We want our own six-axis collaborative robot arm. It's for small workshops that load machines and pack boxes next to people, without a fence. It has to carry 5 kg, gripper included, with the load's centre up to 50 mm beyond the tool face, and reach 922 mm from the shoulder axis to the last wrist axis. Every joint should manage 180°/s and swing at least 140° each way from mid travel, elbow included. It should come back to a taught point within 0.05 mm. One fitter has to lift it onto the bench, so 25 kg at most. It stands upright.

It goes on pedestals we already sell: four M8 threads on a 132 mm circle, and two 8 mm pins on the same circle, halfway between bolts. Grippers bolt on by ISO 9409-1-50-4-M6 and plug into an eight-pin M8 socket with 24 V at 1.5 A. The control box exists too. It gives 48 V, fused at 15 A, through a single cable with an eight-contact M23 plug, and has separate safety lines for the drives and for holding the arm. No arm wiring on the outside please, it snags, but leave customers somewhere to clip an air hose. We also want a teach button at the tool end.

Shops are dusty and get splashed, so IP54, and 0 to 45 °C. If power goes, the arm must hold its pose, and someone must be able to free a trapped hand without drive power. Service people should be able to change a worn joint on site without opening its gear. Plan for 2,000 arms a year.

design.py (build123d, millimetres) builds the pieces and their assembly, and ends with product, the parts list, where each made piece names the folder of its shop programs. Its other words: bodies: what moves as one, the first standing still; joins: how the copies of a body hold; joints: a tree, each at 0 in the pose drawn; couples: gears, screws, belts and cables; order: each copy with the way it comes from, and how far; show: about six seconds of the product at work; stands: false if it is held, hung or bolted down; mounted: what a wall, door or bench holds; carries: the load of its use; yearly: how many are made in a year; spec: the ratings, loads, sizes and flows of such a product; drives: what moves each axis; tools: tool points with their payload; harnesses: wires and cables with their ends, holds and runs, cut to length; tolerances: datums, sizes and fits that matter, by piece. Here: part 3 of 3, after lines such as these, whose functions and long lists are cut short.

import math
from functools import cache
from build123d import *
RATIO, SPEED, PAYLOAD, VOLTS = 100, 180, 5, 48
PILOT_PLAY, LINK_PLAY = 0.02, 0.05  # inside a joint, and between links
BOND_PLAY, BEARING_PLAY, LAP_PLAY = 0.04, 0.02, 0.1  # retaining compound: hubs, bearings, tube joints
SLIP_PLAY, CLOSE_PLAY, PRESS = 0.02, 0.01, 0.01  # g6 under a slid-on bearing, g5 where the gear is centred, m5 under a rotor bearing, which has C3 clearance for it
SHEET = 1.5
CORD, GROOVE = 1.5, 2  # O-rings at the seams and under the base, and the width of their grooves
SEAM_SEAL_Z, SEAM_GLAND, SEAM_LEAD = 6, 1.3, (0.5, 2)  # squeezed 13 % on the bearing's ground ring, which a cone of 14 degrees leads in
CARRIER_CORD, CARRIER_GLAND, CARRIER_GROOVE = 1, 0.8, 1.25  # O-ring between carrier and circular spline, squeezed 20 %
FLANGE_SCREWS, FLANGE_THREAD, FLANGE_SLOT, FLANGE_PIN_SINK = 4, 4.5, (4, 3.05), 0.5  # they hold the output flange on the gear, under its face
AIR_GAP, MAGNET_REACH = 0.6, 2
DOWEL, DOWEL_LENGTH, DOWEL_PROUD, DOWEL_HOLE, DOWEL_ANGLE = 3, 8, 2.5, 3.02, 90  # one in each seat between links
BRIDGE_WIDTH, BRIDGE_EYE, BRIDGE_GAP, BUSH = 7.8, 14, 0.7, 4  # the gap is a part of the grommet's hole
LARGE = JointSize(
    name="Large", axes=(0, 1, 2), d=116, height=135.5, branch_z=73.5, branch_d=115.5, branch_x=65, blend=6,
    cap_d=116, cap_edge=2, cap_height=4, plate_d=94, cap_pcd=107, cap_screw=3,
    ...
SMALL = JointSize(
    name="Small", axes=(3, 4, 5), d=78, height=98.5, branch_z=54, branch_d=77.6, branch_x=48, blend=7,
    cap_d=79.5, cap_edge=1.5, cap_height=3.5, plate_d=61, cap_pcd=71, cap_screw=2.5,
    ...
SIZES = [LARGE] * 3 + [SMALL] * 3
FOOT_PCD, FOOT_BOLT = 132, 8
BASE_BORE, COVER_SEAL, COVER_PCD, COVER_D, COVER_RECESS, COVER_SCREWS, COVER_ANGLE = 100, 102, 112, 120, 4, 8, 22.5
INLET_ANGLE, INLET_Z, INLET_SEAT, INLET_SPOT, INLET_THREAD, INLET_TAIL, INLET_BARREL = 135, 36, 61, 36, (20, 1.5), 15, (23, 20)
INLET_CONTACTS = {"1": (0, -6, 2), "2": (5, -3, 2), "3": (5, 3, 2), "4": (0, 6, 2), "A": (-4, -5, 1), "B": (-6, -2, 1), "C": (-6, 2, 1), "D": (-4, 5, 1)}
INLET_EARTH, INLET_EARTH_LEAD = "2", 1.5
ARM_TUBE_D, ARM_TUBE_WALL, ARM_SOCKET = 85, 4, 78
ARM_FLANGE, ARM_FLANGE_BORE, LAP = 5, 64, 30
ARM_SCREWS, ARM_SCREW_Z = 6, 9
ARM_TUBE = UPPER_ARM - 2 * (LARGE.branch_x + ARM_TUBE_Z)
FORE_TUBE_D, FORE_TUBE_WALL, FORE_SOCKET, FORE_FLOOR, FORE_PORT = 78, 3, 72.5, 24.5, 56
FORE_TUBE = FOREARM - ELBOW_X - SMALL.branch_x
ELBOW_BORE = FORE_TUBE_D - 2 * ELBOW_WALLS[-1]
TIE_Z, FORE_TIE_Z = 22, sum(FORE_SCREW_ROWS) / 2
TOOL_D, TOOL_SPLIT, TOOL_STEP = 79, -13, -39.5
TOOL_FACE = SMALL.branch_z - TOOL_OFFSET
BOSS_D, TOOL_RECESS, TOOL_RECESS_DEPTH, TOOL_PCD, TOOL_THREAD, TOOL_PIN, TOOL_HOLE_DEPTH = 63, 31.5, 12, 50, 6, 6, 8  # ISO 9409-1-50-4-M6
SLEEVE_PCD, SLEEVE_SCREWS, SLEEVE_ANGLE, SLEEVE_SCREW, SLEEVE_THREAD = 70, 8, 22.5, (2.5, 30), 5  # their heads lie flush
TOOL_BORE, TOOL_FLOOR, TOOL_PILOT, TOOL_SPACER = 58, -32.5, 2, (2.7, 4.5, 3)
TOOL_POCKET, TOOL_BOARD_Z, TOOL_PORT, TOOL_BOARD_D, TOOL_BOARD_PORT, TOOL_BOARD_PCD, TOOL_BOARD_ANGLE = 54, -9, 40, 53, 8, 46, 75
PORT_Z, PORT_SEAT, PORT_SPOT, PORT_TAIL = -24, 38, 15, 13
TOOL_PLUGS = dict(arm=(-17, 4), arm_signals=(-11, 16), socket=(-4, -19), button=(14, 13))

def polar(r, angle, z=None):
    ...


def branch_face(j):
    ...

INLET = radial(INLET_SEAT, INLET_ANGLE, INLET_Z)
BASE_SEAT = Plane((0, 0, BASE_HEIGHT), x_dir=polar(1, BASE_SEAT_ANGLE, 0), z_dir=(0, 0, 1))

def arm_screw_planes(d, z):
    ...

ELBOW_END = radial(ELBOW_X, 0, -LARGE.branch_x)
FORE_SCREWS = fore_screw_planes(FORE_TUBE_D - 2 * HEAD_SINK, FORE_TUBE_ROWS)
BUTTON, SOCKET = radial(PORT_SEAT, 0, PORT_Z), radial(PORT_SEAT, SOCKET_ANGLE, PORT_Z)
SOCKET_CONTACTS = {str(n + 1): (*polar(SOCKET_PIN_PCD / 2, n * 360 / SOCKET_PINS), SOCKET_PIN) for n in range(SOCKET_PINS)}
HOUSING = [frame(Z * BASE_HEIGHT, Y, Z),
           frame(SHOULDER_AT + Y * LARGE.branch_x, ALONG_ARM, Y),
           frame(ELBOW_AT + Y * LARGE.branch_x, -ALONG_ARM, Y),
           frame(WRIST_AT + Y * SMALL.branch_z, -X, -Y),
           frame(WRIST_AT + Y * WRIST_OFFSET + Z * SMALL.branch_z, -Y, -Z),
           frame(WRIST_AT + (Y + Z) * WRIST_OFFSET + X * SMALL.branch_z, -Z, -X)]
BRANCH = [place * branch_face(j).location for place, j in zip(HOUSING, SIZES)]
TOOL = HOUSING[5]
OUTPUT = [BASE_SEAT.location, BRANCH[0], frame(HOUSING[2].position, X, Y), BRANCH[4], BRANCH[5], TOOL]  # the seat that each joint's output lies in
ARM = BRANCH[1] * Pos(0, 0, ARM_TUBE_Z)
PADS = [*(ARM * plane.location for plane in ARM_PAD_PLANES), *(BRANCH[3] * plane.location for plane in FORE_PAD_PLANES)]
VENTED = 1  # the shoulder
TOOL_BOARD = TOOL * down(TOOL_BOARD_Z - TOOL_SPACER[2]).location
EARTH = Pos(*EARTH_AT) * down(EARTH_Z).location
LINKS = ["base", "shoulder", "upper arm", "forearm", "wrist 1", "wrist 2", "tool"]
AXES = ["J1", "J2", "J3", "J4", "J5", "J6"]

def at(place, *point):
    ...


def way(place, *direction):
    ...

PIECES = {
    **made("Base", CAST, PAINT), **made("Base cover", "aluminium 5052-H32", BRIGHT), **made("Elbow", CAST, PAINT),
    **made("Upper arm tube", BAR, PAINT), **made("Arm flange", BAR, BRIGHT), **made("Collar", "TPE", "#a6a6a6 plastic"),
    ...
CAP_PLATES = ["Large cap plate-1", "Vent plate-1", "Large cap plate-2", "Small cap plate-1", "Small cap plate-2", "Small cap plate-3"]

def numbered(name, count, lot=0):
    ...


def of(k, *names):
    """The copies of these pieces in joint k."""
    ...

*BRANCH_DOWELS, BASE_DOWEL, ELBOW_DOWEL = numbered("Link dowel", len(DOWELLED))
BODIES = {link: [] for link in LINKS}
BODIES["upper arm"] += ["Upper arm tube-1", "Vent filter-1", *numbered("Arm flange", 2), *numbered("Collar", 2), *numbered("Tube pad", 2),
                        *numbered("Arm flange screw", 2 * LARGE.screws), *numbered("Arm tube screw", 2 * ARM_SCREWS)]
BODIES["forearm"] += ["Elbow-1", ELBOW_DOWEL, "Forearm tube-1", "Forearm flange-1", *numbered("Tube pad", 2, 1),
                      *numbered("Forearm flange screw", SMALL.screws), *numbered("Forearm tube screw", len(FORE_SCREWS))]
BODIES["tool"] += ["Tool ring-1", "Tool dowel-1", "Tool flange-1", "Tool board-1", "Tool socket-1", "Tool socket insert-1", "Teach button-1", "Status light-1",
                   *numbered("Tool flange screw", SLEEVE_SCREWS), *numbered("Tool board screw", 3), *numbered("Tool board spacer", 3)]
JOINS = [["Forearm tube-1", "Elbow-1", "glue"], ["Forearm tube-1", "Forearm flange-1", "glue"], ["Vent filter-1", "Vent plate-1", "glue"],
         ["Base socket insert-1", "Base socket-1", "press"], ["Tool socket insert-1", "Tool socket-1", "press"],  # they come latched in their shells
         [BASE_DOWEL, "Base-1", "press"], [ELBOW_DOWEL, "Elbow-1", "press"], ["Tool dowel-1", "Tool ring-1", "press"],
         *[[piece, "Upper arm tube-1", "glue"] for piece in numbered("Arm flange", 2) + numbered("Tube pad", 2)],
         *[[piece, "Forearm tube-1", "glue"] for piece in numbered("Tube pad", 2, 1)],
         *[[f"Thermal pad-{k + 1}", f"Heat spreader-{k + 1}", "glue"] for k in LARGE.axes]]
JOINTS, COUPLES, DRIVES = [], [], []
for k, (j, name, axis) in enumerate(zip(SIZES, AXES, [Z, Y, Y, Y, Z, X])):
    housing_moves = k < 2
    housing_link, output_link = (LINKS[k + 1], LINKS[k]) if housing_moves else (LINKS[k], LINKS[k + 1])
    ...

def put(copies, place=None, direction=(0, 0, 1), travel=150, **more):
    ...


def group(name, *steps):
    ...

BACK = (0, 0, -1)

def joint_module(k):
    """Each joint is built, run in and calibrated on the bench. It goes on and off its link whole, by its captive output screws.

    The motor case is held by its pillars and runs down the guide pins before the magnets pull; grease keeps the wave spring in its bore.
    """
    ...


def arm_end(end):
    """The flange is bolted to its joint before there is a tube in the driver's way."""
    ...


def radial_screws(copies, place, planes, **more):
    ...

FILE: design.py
def arm_tube_screws(end):
    """The collar waits a little way up the tube, and is pushed home after them."""
    place = BRANCH[end + 1]
    return radial_screws(numbered("Arm tube screw", ARM_SCREWS, end), place, arm_screw_planes(ARM_TUBE_D, ARM_SCREW_Z), aside={f"Collar-{end + 1}": way(place, 0, 0, LAP)})


def close_seam(k, link):
    """The seat pushes joint k's output screws back into their pockets. A long key then drives them home from the open cap, crosswise and in two stages."""
    j, h = SIZES[k], HOUSING[k]
    if k < 2:  # these two joints come to their seats
        return put([link], h)
    return put([link], h, BACK, aside={screw: way(h, 0, 0, j.screw_reach) for screw in of(k, "output screw")})


def close_cap(k):
    h, n = HOUSING[k], AXES[k]
    behind = [*of(k, "cap gasket"), *["Vent filter-1"] * (k == VENTED)]
    return [group(f"{n} cap", put(of(k, "cap ring")), put([CAP_PLATES[k]], h), put(behind, h, BACK)),
            *[put(copies, h, travel=30) for copies in ([f"@{n} cap"], of(k, "cap screw"))]]


# Both tubes are screwed up and cure on a flat fixture that holds the faces of their two joints parallel.
ORDER = [
    *[step for k in range(6) for step in joint_module(k)],
    arm_end(0),
    group("arm tube", put(["Upper arm tube-1"]), *[put([f"Collar-{k}"], BRANCH[k], BACK) for k in (1, 2)]),
    group("open arm", put(["@J2 end"]), put(["@arm tube"], BRANCH[1])),
    arm_end(1),  # beside the tube's open end, where the harness comes out to be plugged and tied
    group("upper arm", put(["@open arm"]), put(["@J3 end"], BRANCH[1]), *arm_tube_screws(0), *arm_tube_screws(1)),
    group("forearm", put(["@J4 joint"]), put(["Forearm flange-1"], BRANCH[3]), put(numbered("Forearm flange screw", SMALL.screws), BRANCH[3]),
          put(["Forearm tube-1"], BRANCH[3]), put(["Elbow-1"], BRANCH[3]), *radial_screws(numbered("Forearm tube screw", len(FORE_SCREWS)), BRANCH[3], FORE_SCREWS),
          put([ELBOW_DOWEL], OUTPUT[2])),
    group("tool ring", put(["Tool ring-1"]), put(["Tool dowel-1"], TOOL)),
    put(["Base-1"]), put([BASE_DOWEL], OUTPUT[0]), put(["Base socket-1", "Base socket insert-1"], INLET.location), put(["Earth washer-1"], EARTH), put(["Earth screw-1"], EARTH),
    *[close_seam(k, link) for k, link in enumerate(("@J1 joint", "@upper arm", "@forearm", "@J5 joint", "@J6 joint", "@tool ring"))],
    put(numbered("Tool board spacer", 3), TOOL, BACK), put(["Tool board-1"], TOOL, BACK), put(numbered("Tool board screw", 3), TOOL, BACK),
    group("tool flange", put(["Tool flange-1"]), put(["Tool socket-1", "Tool socket insert-1"], TOOL * SOCKET.location),
          put(["Teach button-1", "Status light-1"], TOOL * BUTTON.location)),
    put(["@tool flange"], TOOL, BACK), put(numbered("Tool flange screw", SLEEVE_SCREWS), TOOL, BACK),
    *[step for k in range(6) for step in close_cap(k)],
    *[put([copy], place, travel=15) for copy, place in zip(numbered("Tube pad", len(PADS)), PADS)],
    *[put(copies, EARTH, travel=30) for copies in (["Base seal-1"], ["Base cover-1"], numbered("Base cover screw", COVER_SCREWS))],
]

# ---------------------------------------------------------------- wiring
# Six wires come from the control box through the base socket, and pass from board to board through each cable tube, gripped untwisted at mid travel:
#   +48V and GND, fused 15 A in the box. J2 at rated torque and full speed takes 14 A, and the controller slows a path on which all axes together would take more.
#     J3's board feeds the wrist's thinner wires through a fuse of their own (plug J7); its three motors and the tool take 6 A at most.
#   STO, 48 V fused 1 A, which alone feeds the gate drivers, and BRAKE_FEED, 48 V fused 1 A, which alone feeds the brake coils.
#   CANH and CANL, a pair twisted on its own from plug to plug, with a lay of 15 mm and no jacket.
# The stop button's safety relay opens STO and BRAKE_FEED as well as the bus, so the bridges go dead and the spring brakes close, even while the motors feed the bus.
# The box's braking chopper stays on the arm's side of its contactor and holds the bus under 54 V; at 56 V each bridge switches itself off.
# To free a person, the box's release button feeds BRAKE_FEED only: the processors wake on it and lift the chosen brake, and no motor can turn.
# Each drive board makes 12 V for its gate drivers, and 3.3 V for its processor and the three encoder readers on its underside.
# Its bridge feeds the motor through plug J3 (12 A large, 2 A small; 13.5 and 4 A at the peak, on contacts of 15 and 6 A), and a low-side switch lifts the brake through plug J4.
# A brake is lifted at 48 V and then held at half that, a quarter of its power. When its feed or the pulses stop, a second switch opens the freewheel loop,
#   and the coil empties into a 57 V suppressor: the brake closes in about 16 ms, in which the loaded tool sinks 1 mm.
# A large board loses 3.5 W at 12 A. Pad and spreader lead 2.5 W of it to the motor case and the housing, and the thermistor stands 9 K over the case.
# Each board's thermistor slows the arm at 75 C, and stops it on its brakes if that doesn't cool it.
# The base socket has +48V on contact 1, earth on 2, GND on 3 and the signals on A to D. Earth is screwed to the base; 0 V touches no housing.
# The tool board makes 24 V, 1.5 A for the tool socket (plug J2) behind an electronic fuse, reads the teach button (plug J3) and ends the CAN bus with 120 ohms.
WRIST_FUSE = 6.3
POWER_NETS, SIGNAL_NETS, BRAKE_NETS = ["GND", "+48V"], ["CANH", "CANL", "STO", "BRAKE_FEED"], ["BRAKE_COIL", "BRAKE"]
SIGNAL_WIRES = list(zip(SIGNAL_NETS, ("twisted pair yellow", "twisted pair green", "orange", "blue"), (0.05, 0.05, 0.03, 0.5)))
TOOL_NETS = ["TOOL_24V", "GND", "DI0", "DI1", "DO0", "DO1", "AI", "AO"]
BUTTON_NETS = ["TEACH", "GND", "LIGHT_FEED", "LIGHT"]
SERVICE_TURN = 60
CUTS = dict(inlet=85, earth=85, arm_end=45, arm_tube=330, wrist_end=35, forearm=310, elbow=190, tail=100, tool=42, tool_signals=50, socket=70, button=60)


def harness(name, after, ends, holds, runs, wires):
    return {"name": name, "after": after, "ends": ends, "holds": holds, "runs": runs, "wires": wires}


def pin_for_pin(first, second, wires, skip=0):
    """Wires as (net, size and colour, amps). At the first end they start after skip pins."""
    return [[net, f"{first}.{pin + skip}", f"{second}.{pin}", size, amps] for pin, (net, size, amps) in enumerate(wires, 1)]


def power(j, plus="+48V"):
    return [("GND", f"{j.power_wire} black", j.bus_amps), (plus, f"{j.power_wire} red", j.bus_amps)]


def signals(count=4):
    return [(net, f"AWG26 PTFE flex {colour}", amps) for net, colour, amps in SIGNAL_WIRES[:count]]


def bus(j, first, second, count=4):
    return pin_for_pin(first, second, power(j)) + pin_for_pin(f"{first} signals", f"{second} signals", signals(count))


def plug(k, ref, **more):
    return {"board": of(k, "drive board")[0], "ref": ref, **more}


def bus_plugs(k, name, refs, after):
    keyed = "by the legend only: the two plugs of a kind on a board are wired alike, so that a swap does no harm"
    return {end: plug(k, ref, after=after, keyed=keyed) for end, ref in zip((name, f"{name} signals"), refs)}


def shaft_plugs(k, ref="J2"):
    return bus_plugs(k, "shaft", (ref, "J6"), of(k, "grommet")[0])


def branch_plugs(k, after, name="branch"):
    return bus_plugs(k, name, ("J1", "J5"), after)


def leads(copy, by, place, *point, out=(0, 0, 1), **more):
    return {"on": copy, "by": by, "at": at(place, *point), "out": way(place, *out), "row": way(place, 0, 1, 0), **more}


def solder_cups(copy, place, tail, contacts, **more):
    return leads(copy, "solder", place, 0, 0, -tail, out=BACK, pins={name: at(place, x, y, -tail) for name, (x, y, _) in contacts.items()}, **more)


def from_the_inlet(contacts, end, wires):
    return [[net, f"inlet.{contact}", *rest] for contact, (net, _, *rest) in zip(contacts, pin_for_pin("inlet", end, wires))]


def shaft_holds(k):
    """The wires twist between the bush, which turns with the output, and the grommet. The plugs pass the tube before these two are closed round them."""
    j = SIZES[k]
    return {name: {"by": of(k, piece)[0], "at": at(HOUSING[k], 0, 0, z), "along": way(HOUSING[k], 0, 0, 1), "after": of(k, piece)[0]}
            for name, piece, z in (("bush", "cable bush", (BUSH - 1) / 2 - j.recess), ("grommet", "grommet", j.z_bridge + SHEET / 2))}


def fork(k, name="branch"):
    """Below the board's notch, where power and signals part."""
    j = SIZES[k]
    return {f"{name} fork": {"at": at(HOUSING[k], j.board_d / 2 - 1, 0, j.z_board - 4), "along": way(HOUSING[k], 0, 0, 1), "body": LINKS[k + (k < 2)]}}


def tied(j, copy, place, bore, angle, z, after):
    """To the bar between a spigot's two holes, while that spigot is still outside its tube."""
    return {"tie": copy, "at": at(place, *polar((bore - j.grommet[1]) / 2 - 0.5, angle, z)), "along": way(place, 0, 0, 1), "after": after}


def service_loop(cut, tube, length):
    """Long enough to plug and tie the far end with its spigot held 45 clear of the tube. The slack goes back in as one wide turn, sleeved against chafing."""
    return {"via": ["tie 1", cut, *(at(tube, *polar(SERVICE_TURN / 2, 180 + 90 * k, length * (k + 0.5) / 5)) for k in (1, 2, 3)), "tie 2"], "cover": "braid"}


def over_the_bridge(k, socket, end):
    j = SIZES[k]
    (x, y), part = j.plugs[socket], 1 / 6 if j is LARGE and socket == "shaft" else 1 / 2  # that plug lies flat
    return ["grommet", j.cuts[socket], at(HOUSING[k], x * part, y * part, j.height - 3), end]


def up_the_shaft(k, socket="shaft"):
    return [["bush", SIZES[k].cuts["tube"], "grommet"], over_the_bridge(k, socket, "shaft"), over_the_bridge(k, "shaft_signals", "shaft signals")]


def out_of_the_branch(k, name="branch"):
    j = SIZES[k]
    return [[end, j.cuts[socket], at(HOUSING[k], j.board_d / 2 - 3, 0, j.z_board + 4), f"{name} fork"] for end, socket in ((name, "branch"), (f"{name} signals", "branch_signals"))]


def twisted(*via):
    return {"via": list(via), "cover": "twisted"}


def joint_leads(k):
    """The motor's plug goes on after its leads have passed the slot in the motor case."""
    j, h, n = SIZES[k], HOUSING[k], AXES[k]
    notch, top, angle = j.board_d / 2 - 2, j.z_brake + j.brake_length, j.brake_lead_angle
    return [harness(f"{n} motor", f"@{n} board", {"motor": leads(of(k, "motor windings")[0], "lead", h, -j.lead_r, 0, j.z_stack + j.stack + j.winding), "drive": plug(k, "J3", fitted_in_place=True)}, {},
                    [["motor", j.cuts["motor"], at(h, 2 - notch, 0, j.z_brake + 2), at(h, -notch, 0, j.z_board), "drive"]],
                    pin_for_pin("motor", "drive", [(phase, f"{j.motor_wire} {colour}", j.phase_amps) for phase, colour in zip("UVW", ("brown", "black", "grey"))])),
            harness(f"{n} brake", f"@{n} board", {"coil": leads(of(k, "brake")[0], "lead", h * Rot(0, 0, angle), j.brake_d / 2 - 2, 0, top), "drive": plug(k, "J4")}, {},
                    [["coil", j.cuts["brake"], at(h, *polar(notch, angle, j.z_board)), at(h, *polar(notch - 4, angle, j.z_board + 16)), "drive"]],
                    pin_for_pin("coil", "drive", [(net, "AWG26 PTFE blue", round(j.brake_watts / VOLTS, 2)) for net in BRAKE_NETS]))]


def next_door(k, through, joined):
    """From joint k's branch plugs up the shaft of the joint whose output is screwed to that branch."""
    return harness(f"{AXES[through]} bus", f"@{AXES[through]} board", branch_plugs(k, joined) | shaft_plugs(through), fork(k) | shaft_holds(through),
                   [*out_of_the_branch(k), twisted("branch fork", SIZES[k].cuts["port"], "bush"), *up_the_shaft(through)], bus(SIZES[k], "branch", "shaft"))


def elbow_pair(mate, side):
    """The forearm parts from J3 at a latched pair of plugs. Its lead reaches 70 out of the elbow's mouth, and the mated pair is pushed back inside."""
    return {"by": "Nano-Fit 2x3", "mates": f"{mate}.pair", "body": "forearm", "at": at(OUTPUT[2], 5, 15, -45), "out": way(OUTPUT[2], side, 0, 0),
            "row": way(OUTPUT[2], 0, 1, 0), "after": "@forearm"}


def from_the_pair(end, plus):
    return pin_for_pin("pair", end, power(SMALL, plus)) + pin_for_pin("pair", f"{end} signals", signals(), skip=len(POWER_NETS))


def tool_plug(ref, **more):
    return {"board": "Tool board-1", "ref": ref, **more}


FLANGED = {k: numbered("Arm flange screw", LARGE.screws, k - 1)[0] for k in (1, 2)}  # the steps that bolt the flanges to J2 and J3
HARNESSES = [
    harness("J1 bus", "@J1 board",
            {"inlet": solder_cups("Base socket insert-1", INLET.location, INLET_TAIL, INLET_CONTACTS, after="@J1 joint"), **shaft_plugs(0),
             "earth": {"on": "Earth screw-1", "by": "ring M4", "at": at(EARTH, 0, 0, 0), "out": [0, 1, 0], "row": [0, 0, -1], "after": "@J1 joint"}},  # the lug's thickness under the washer is left out
            shaft_holds(0), [twisted("inlet", CUTS["inlet"], "bush"), *up_the_shaft(0), ["inlet", CUTS["earth"], "earth"]],
            [*from_the_inlet(("3", "1"), "shaft", power(LARGE)), ["PE", f"inlet.{INLET_EARTH}", "earth.1", "AWG16 green-yellow"], *from_the_inlet("ABCD", "shaft signals", signals())]),
    next_door(0, 1, "@upper arm"),
    harness("Upper arm bus", FLANGED[1], branch_plugs(1, FLANGED[1], "shoulder") | branch_plugs(2, FLANGED[2], "elbow"),
            fork(1, "shoulder") | fork(2, "elbow") | {f"tie {k}": tied(LARGE, f"Arm flange-{k}", BRANCH[k], ARM_FLANGE_BORE, 180, TIE_Z, after) for k, after in FLANGED.items()},
            [*out_of_the_branch(1, "shoulder"), *out_of_the_branch(2, "elbow"),
             twisted("shoulder fork", CUTS["arm_end"], "tie 1"), service_loop(CUTS["arm_tube"], ARM, ARM_TUBE), twisted("tie 2", CUTS["arm_end"], "elbow fork")], bus(LARGE, "shoulder", "elbow")),
    harness("J3 bus", "@J3 board", {"pair": elbow_pair("Forearm bus", 1), **shaft_plugs(2, "J7")}, shaft_holds(2),
            [twisted("pair", CUTS["tail"], "bush"), *up_the_shaft(2, "wrist")], from_the_pair("shaft", "WRIST")),
    harness("Forearm bus", "Forearm flange screw-1", {"pair": elbow_pair("J3 bus", -1), **branch_plugs(3, "Forearm flange screw-1")},
            fork(3) | {"tie 1": tied(SMALL, "Forearm flange-1", BRANCH[3], FORE_PORT, 180, FORE_TIE_Z, "Forearm flange screw-1"),
                       "tie 2": tied(SMALL, "Elbow-1", OUTPUT[2] * ELBOW_END.location, ELBOW_BORE, 0, TIE_Z, "Elbow-1")},
            [*out_of_the_branch(3), twisted("branch fork", CUTS["wrist_end"], "tie 1"), service_loop(CUTS["forearm"], BRANCH[3], FORE_TUBE),
             twisted("tie 2", CUTS["elbow"], at(OUTPUT[2], 25, -25, -70), at(OUTPUT[2], -25, -25, -40), "pair")], from_the_pair("branch", "WRIST>+48V")),
    next_door(4, 3, "@J5 joint"), next_door(5, 4, "@J6 joint"),
    harness("J6 bus", "@J6 board", {"tool": tool_plug("J1", after="Tool board-1"), "tool signals": tool_plug("J4", after="Tool board-1"), **shaft_plugs(5)}, shaft_holds(5),
            [*[[end, CUTS[cut], at(TOOL_BOARD, *(v / 2 for v in TOOL_PLUGS[socket]), 17), at(TOOL_BOARD, 0, 0, 5), "bush"]
               for end, cut, socket in (("tool", "tool", "arm"), ("tool signals", "tool_signals", "arm_signals"))], *up_the_shaft(5)], bus(SMALL, "tool", "shaft", count=2)),
    harness("Tool socket", "Tool board screw-1", {"board": tool_plug("J2"), "socket": solder_cups("Tool socket insert-1", TOOL * SOCKET.location, PORT_TAIL, SOCKET_CONTACTS)}, {},
            [["board", CUTS["socket"], "socket"]],
            pin_for_pin("board", "socket", [(net, f"AWG26 PTFE {colour}", 1.5 if n < 2 else 0.3) for n, (net, colour) in enumerate(zip(TOOL_NETS, "white brown green yellow grey pink blue red".split()))])),
    harness("Teach button", "Tool board screw-1", {"board": tool_plug("J3"), "button": leads("Teach button-1", "lead", TOOL * BUTTON.location, 0, 0, -PORT_TAIL, out=BACK)}, {},
            [["board", CUTS["button"], "button"]], pin_for_pin("board", "button", [(net, f"AWG26 PTFE {colour}", 0.02) for net, colour in zip(BUTTON_NETS, "white black red green".split())])),
    *[loom for k in range(6) for loom in joint_leads(k)],
]


# ---------------------------------------------------------------- close sizes
def seats(face, *features, position=0.02, faces=(), more=()):
    """Datum A is the face at (diameter, z), B the first seat. Each seat is (diameter, z, band on the size as drawn), and each face (diameter, z, plus or minus)."""
    (d, z), (pilot, z_pilot, _) = face, features[0]
    return {"general": "ISO 2768-mK", "datums": [[0, -d / 2, z], [0, -pilot / 2, z_pilot]],
            "features": [*({"at": [0, -d / 2, z], "size": fit, "position": position, "ra": 0.8} for d, z, fit in features),
                         *({"at": [0, -d / 2, z], "place": band} for d, z, band in faces), *more]}


def close_round(place, d, z, fit, position=0.05):
    return {"at": at(place, 0, -d / 2, z), "size": fit, "position": position}


def close_dowel(j, z, place=Location()):
    return {"at": at(place, *polar(j.output_pcd / 2, DOWEL_ANGLE, z)), "size": "H7", "position": 0.03}


def link_seat(j, place):
    """A gear seat's pilot bore and dowel hole."""
    return [close_round(place, j.gear_d, 1 - j.recess, "H8"), close_dowel(j, -j.recess - 2, place)]


def link_flange(j, *features, position=0.05, more=()):
    return seats((j.gear_d - 2, -j.recess), (j.gear_d - LINK_PLAY, 1.5 - j.recess, "js7"), *features, position=position, more=[close_dowel(j, 1.5 - j.recess), *more])


def seated_casting(place, *more):
    j = LARGE
    return {"general": "ISO 2768-mK", "datums": [at(place, 0, 1 - j.gear_d / 2, -j.recess), at(place, 0, -j.gear_d / 2, 1 - j.recess)], "features": [*link_seat(j, place), *more]}


TOLERANCES = {
    "Base": seated_casting(BASE_SEAT.location), "Elbow": seated_casting(Location(), close_round(ELBOW_END.location, FORE_SOCKET - LAP_PLAY, LAP / 2, "js8", 0.1)),
    "Arm flange": link_flange(LARGE, (ARM_SOCKET - LAP_PLAY, LAP - 5, "js8")), "Forearm flange": link_flange(SMALL, (FORE_SOCKET - LAP_PLAY, LAP - 5, "js8")),
    "Upper arm tube": seats((ARM_TUBE_D - 3, 0), (ARM_SOCKET, LAP - 5, "H8"), (ARM_SOCKET, ARM_TUBE - LAP + 5, "H8"), position=0.1),
    "Forearm tube": seats((FORE_TUBE_D - 2, 0), (FORE_SOCKET, LAP - 5, "H8"), (FORE_SOCKET, FORE_TUBE - LAP + 5, "H8"), position=0.1),
    "Tool ring": seats((TOOL_POCKET, -SMALL.recess), (SMALL.gear_d, -2, "H7"), (TOOL_BORE - LINK_PLAY, TOOL_SPLIT - 1, "js7"), position=0.03, more=[close_dowel(SMALL, TOOL_BOARD_Z)]),
    "Tool flange": seats((BOSS_D - 4, TOOL_FACE), (TOOL_RECESS, TOOL_FACE + 3, "H7"), (BOSS_D, TOOL_FACE + 3, "h8"), (TOOL_BORE, TOOL_SPLIT - 1, "H7"), position=0.03,
                         more=[close_dowel(SMALL, TOOL_SPLIT - 2), {"at": [TOOL_PCD / 2, 0, TOOL_FACE + 3], "size": "H7", "position": 0.05}])}
# Circular spline, carrier and front bearing all sit without play, which centres the wave generator within about 0.02.
# The faces named here hold the encoders' gap of 0.6 within 0.2, or 0.45 with every piece at its limit.
for j in (LARGE, SMALL):
    TOLERANCES |= {f"{j.name} {name}": sheet for name, sheet in {
        "housing": seats((j.web_bore + 2, j.z_web), (j.spline_bore, j.z_web - 1, "JS6"), (j.case_d, j.z_motor + 1, "H6"),
                         faces=[(j.web_bore + 2, j.z_motor, 0.03)], more=[*link_seat(j, branch_face(j).location), close_round(Location(), j.seam_groove_d, SEAM_SEAL_Z + GROOVE / 2, "JS8"),
                                                                          close_round(Location(), j.chamber_d, j.z_heads, "JS10"),
                                                                          close_round(Pos(*polar(j.spline_pcd / 2, j.pin_angle)), j.spline_pin[0], j.z_web + 1, "H7", 0.03)]),
        "bearing carrier": seats((j.spline_d - 2, j.z_web), (j.spline_d - CLOSE_PLAY, j.z_web - 1, "js6"), (j.front[1] - PRESS, j.z_front + 2, "JS6"),
                                 faces=[(j.front[1] - 1, j.z_front, 0.03), (j.spline_d - 2, j.z_carrier, 0.02), (j.carrier_seal + CARRIER_GROOVE, j.z_carrier + CARRIER_GLAND, 0.03)],
                                 more=[close_round(Location(), j.motor_seal[1], j.z_web, "H8")]),
        "motor shaft": seats((j.front[0] + 0.8, j.z_front), (j.front[0] + PRESS, j.z_front + 2, "js5"), (j.rear[0] + PRESS, j.z_rear + 2, "js5"),
                             (j.front[0] - CLOSE_PLAY, j.z_key, "js5"), (j.front[0] - BOND_PLAY, j.z_stack, "js7"), (j.rear[0] - BOND_PLAY, j.z_end - 2, "js7"),
                             (j.nose_seal[0], j.z_hub, "h9"), (j.motor_seal[0], j.z_carrier + 1, "h9"), position=0.01, faces=[(j.shaft_bore + 2, j.z_end, 0.05)]),
        "motor case": seats((j.case_d - 3, j.z_motor), (j.case_d - PILOT_PLAY, j.z_motor + 1, "js6"), (j.rear[1] + BEARING_PLAY, j.z_rear + 2, "JS6"),
                            (j.stator_d + 0.05, j.z_stack + 2, "JS7"), position=0.025, faces=[(j.brake_d, j.z_brake, 0.05)]),
        "rotor hub": seats((j.rotor_bore + 1, j.z_stack - MAGNET_REACH), (j.front[0], j.z_stack, "H7"), (j.rotor_bore - BOND_PLAY, j.z_stack, "js7")),
        "encoder hub": seats((j.rear[0] - 0.4, j.z_end), (j.rear[0], j.z_end - 1, "H7"), (j.steady[1] + BEARING_PLAY, j.z_ring - 2, "JS7"),
                             (j.motor_ring[0] - BOND_PLAY, j.z_ring + 0.5, "js7"), position=0.03, faces=[(j.motor_ring[1] - 3, j.z_ring, 0.03), (j.steady[1] - 0.4, j.z_ring - j.steady[2], 0.03)]),
        "output flange": link_flange(j, (j.brim_bore - PILOT_PLAY, j.z_brim + 0.5, "js6"), (j.steady[0], j.z_tube + 2, "H7"), (j.nose_seal[1], j.z_hub - 2, "H8"), position=0.03,
                                     more=[{"at": at(Rot(0, 0, j.flange_pin_angle), j.flange_pcd / 2, side * FLANGE_SLOT[1] / 2, 1.5 - j.recess), "place": 0.02} for side in (1, -1)]),
        "cable tube": seats((j.tube_bore + 1, j.z_tube), (j.steady[0] - SLIP_PLAY, j.z_motor, "js7"), position=0.03)}.items()}

SHOW = [{"move": dict(zip(AXES, angles)), "seconds": seconds} for angles, seconds in [
    ((-50, 60, -55, 85, 0, 0), 1.2), ((-50, 85, -45, 50, 0, -90), 0.8), ((-50, 60, -55, 85, 0, -90), 0.7), ((40, 45, -65, 60, 70, 0), 1.1),
    ((125, 60, -55, 85, 0, 90), 1.1), ((125, 85, -45, 50, 0, 90), 0.7), ((0, 0, 0, 0, 0, 0), 1.5)]]

product = {
    "name": "Six-axis collaborative robot arm, 5 kg, 922 mm",
    "yearly": 2000,
    "pieces": PIECES,
    "bodies": BODIES,
    "joins": JOINS,
    "joints": JOINTS,
    "couples": COUPLES,
    "drives": DRIVES,
    "tools": [{"on": "Tool flange-1", "at": at(TOOL, 0, 0, TOOL_FACE), "payload_kg": PAYLOAD}],
    "harnesses": HARNESSES,
    "tolerances": TOLERANCES,
    "order": ORDER,
    "show": SHOW,
    "stands": False,
    "mounted": ["Base-1"],
    "carries": [{"on": ["Tool flange-1"], "newtons": round(9.81 * PAYLOAD)}],
    "spec": {"grams": 22000, "volts": VOLTS, "watts": 261, "ip": 54, "celsius": [0, 45], "mates": [["Tool flange-1", f"PCD {TOOL_PCD}"], ["Base-1", f"PCD {FOOT_PCD}"]]},
}
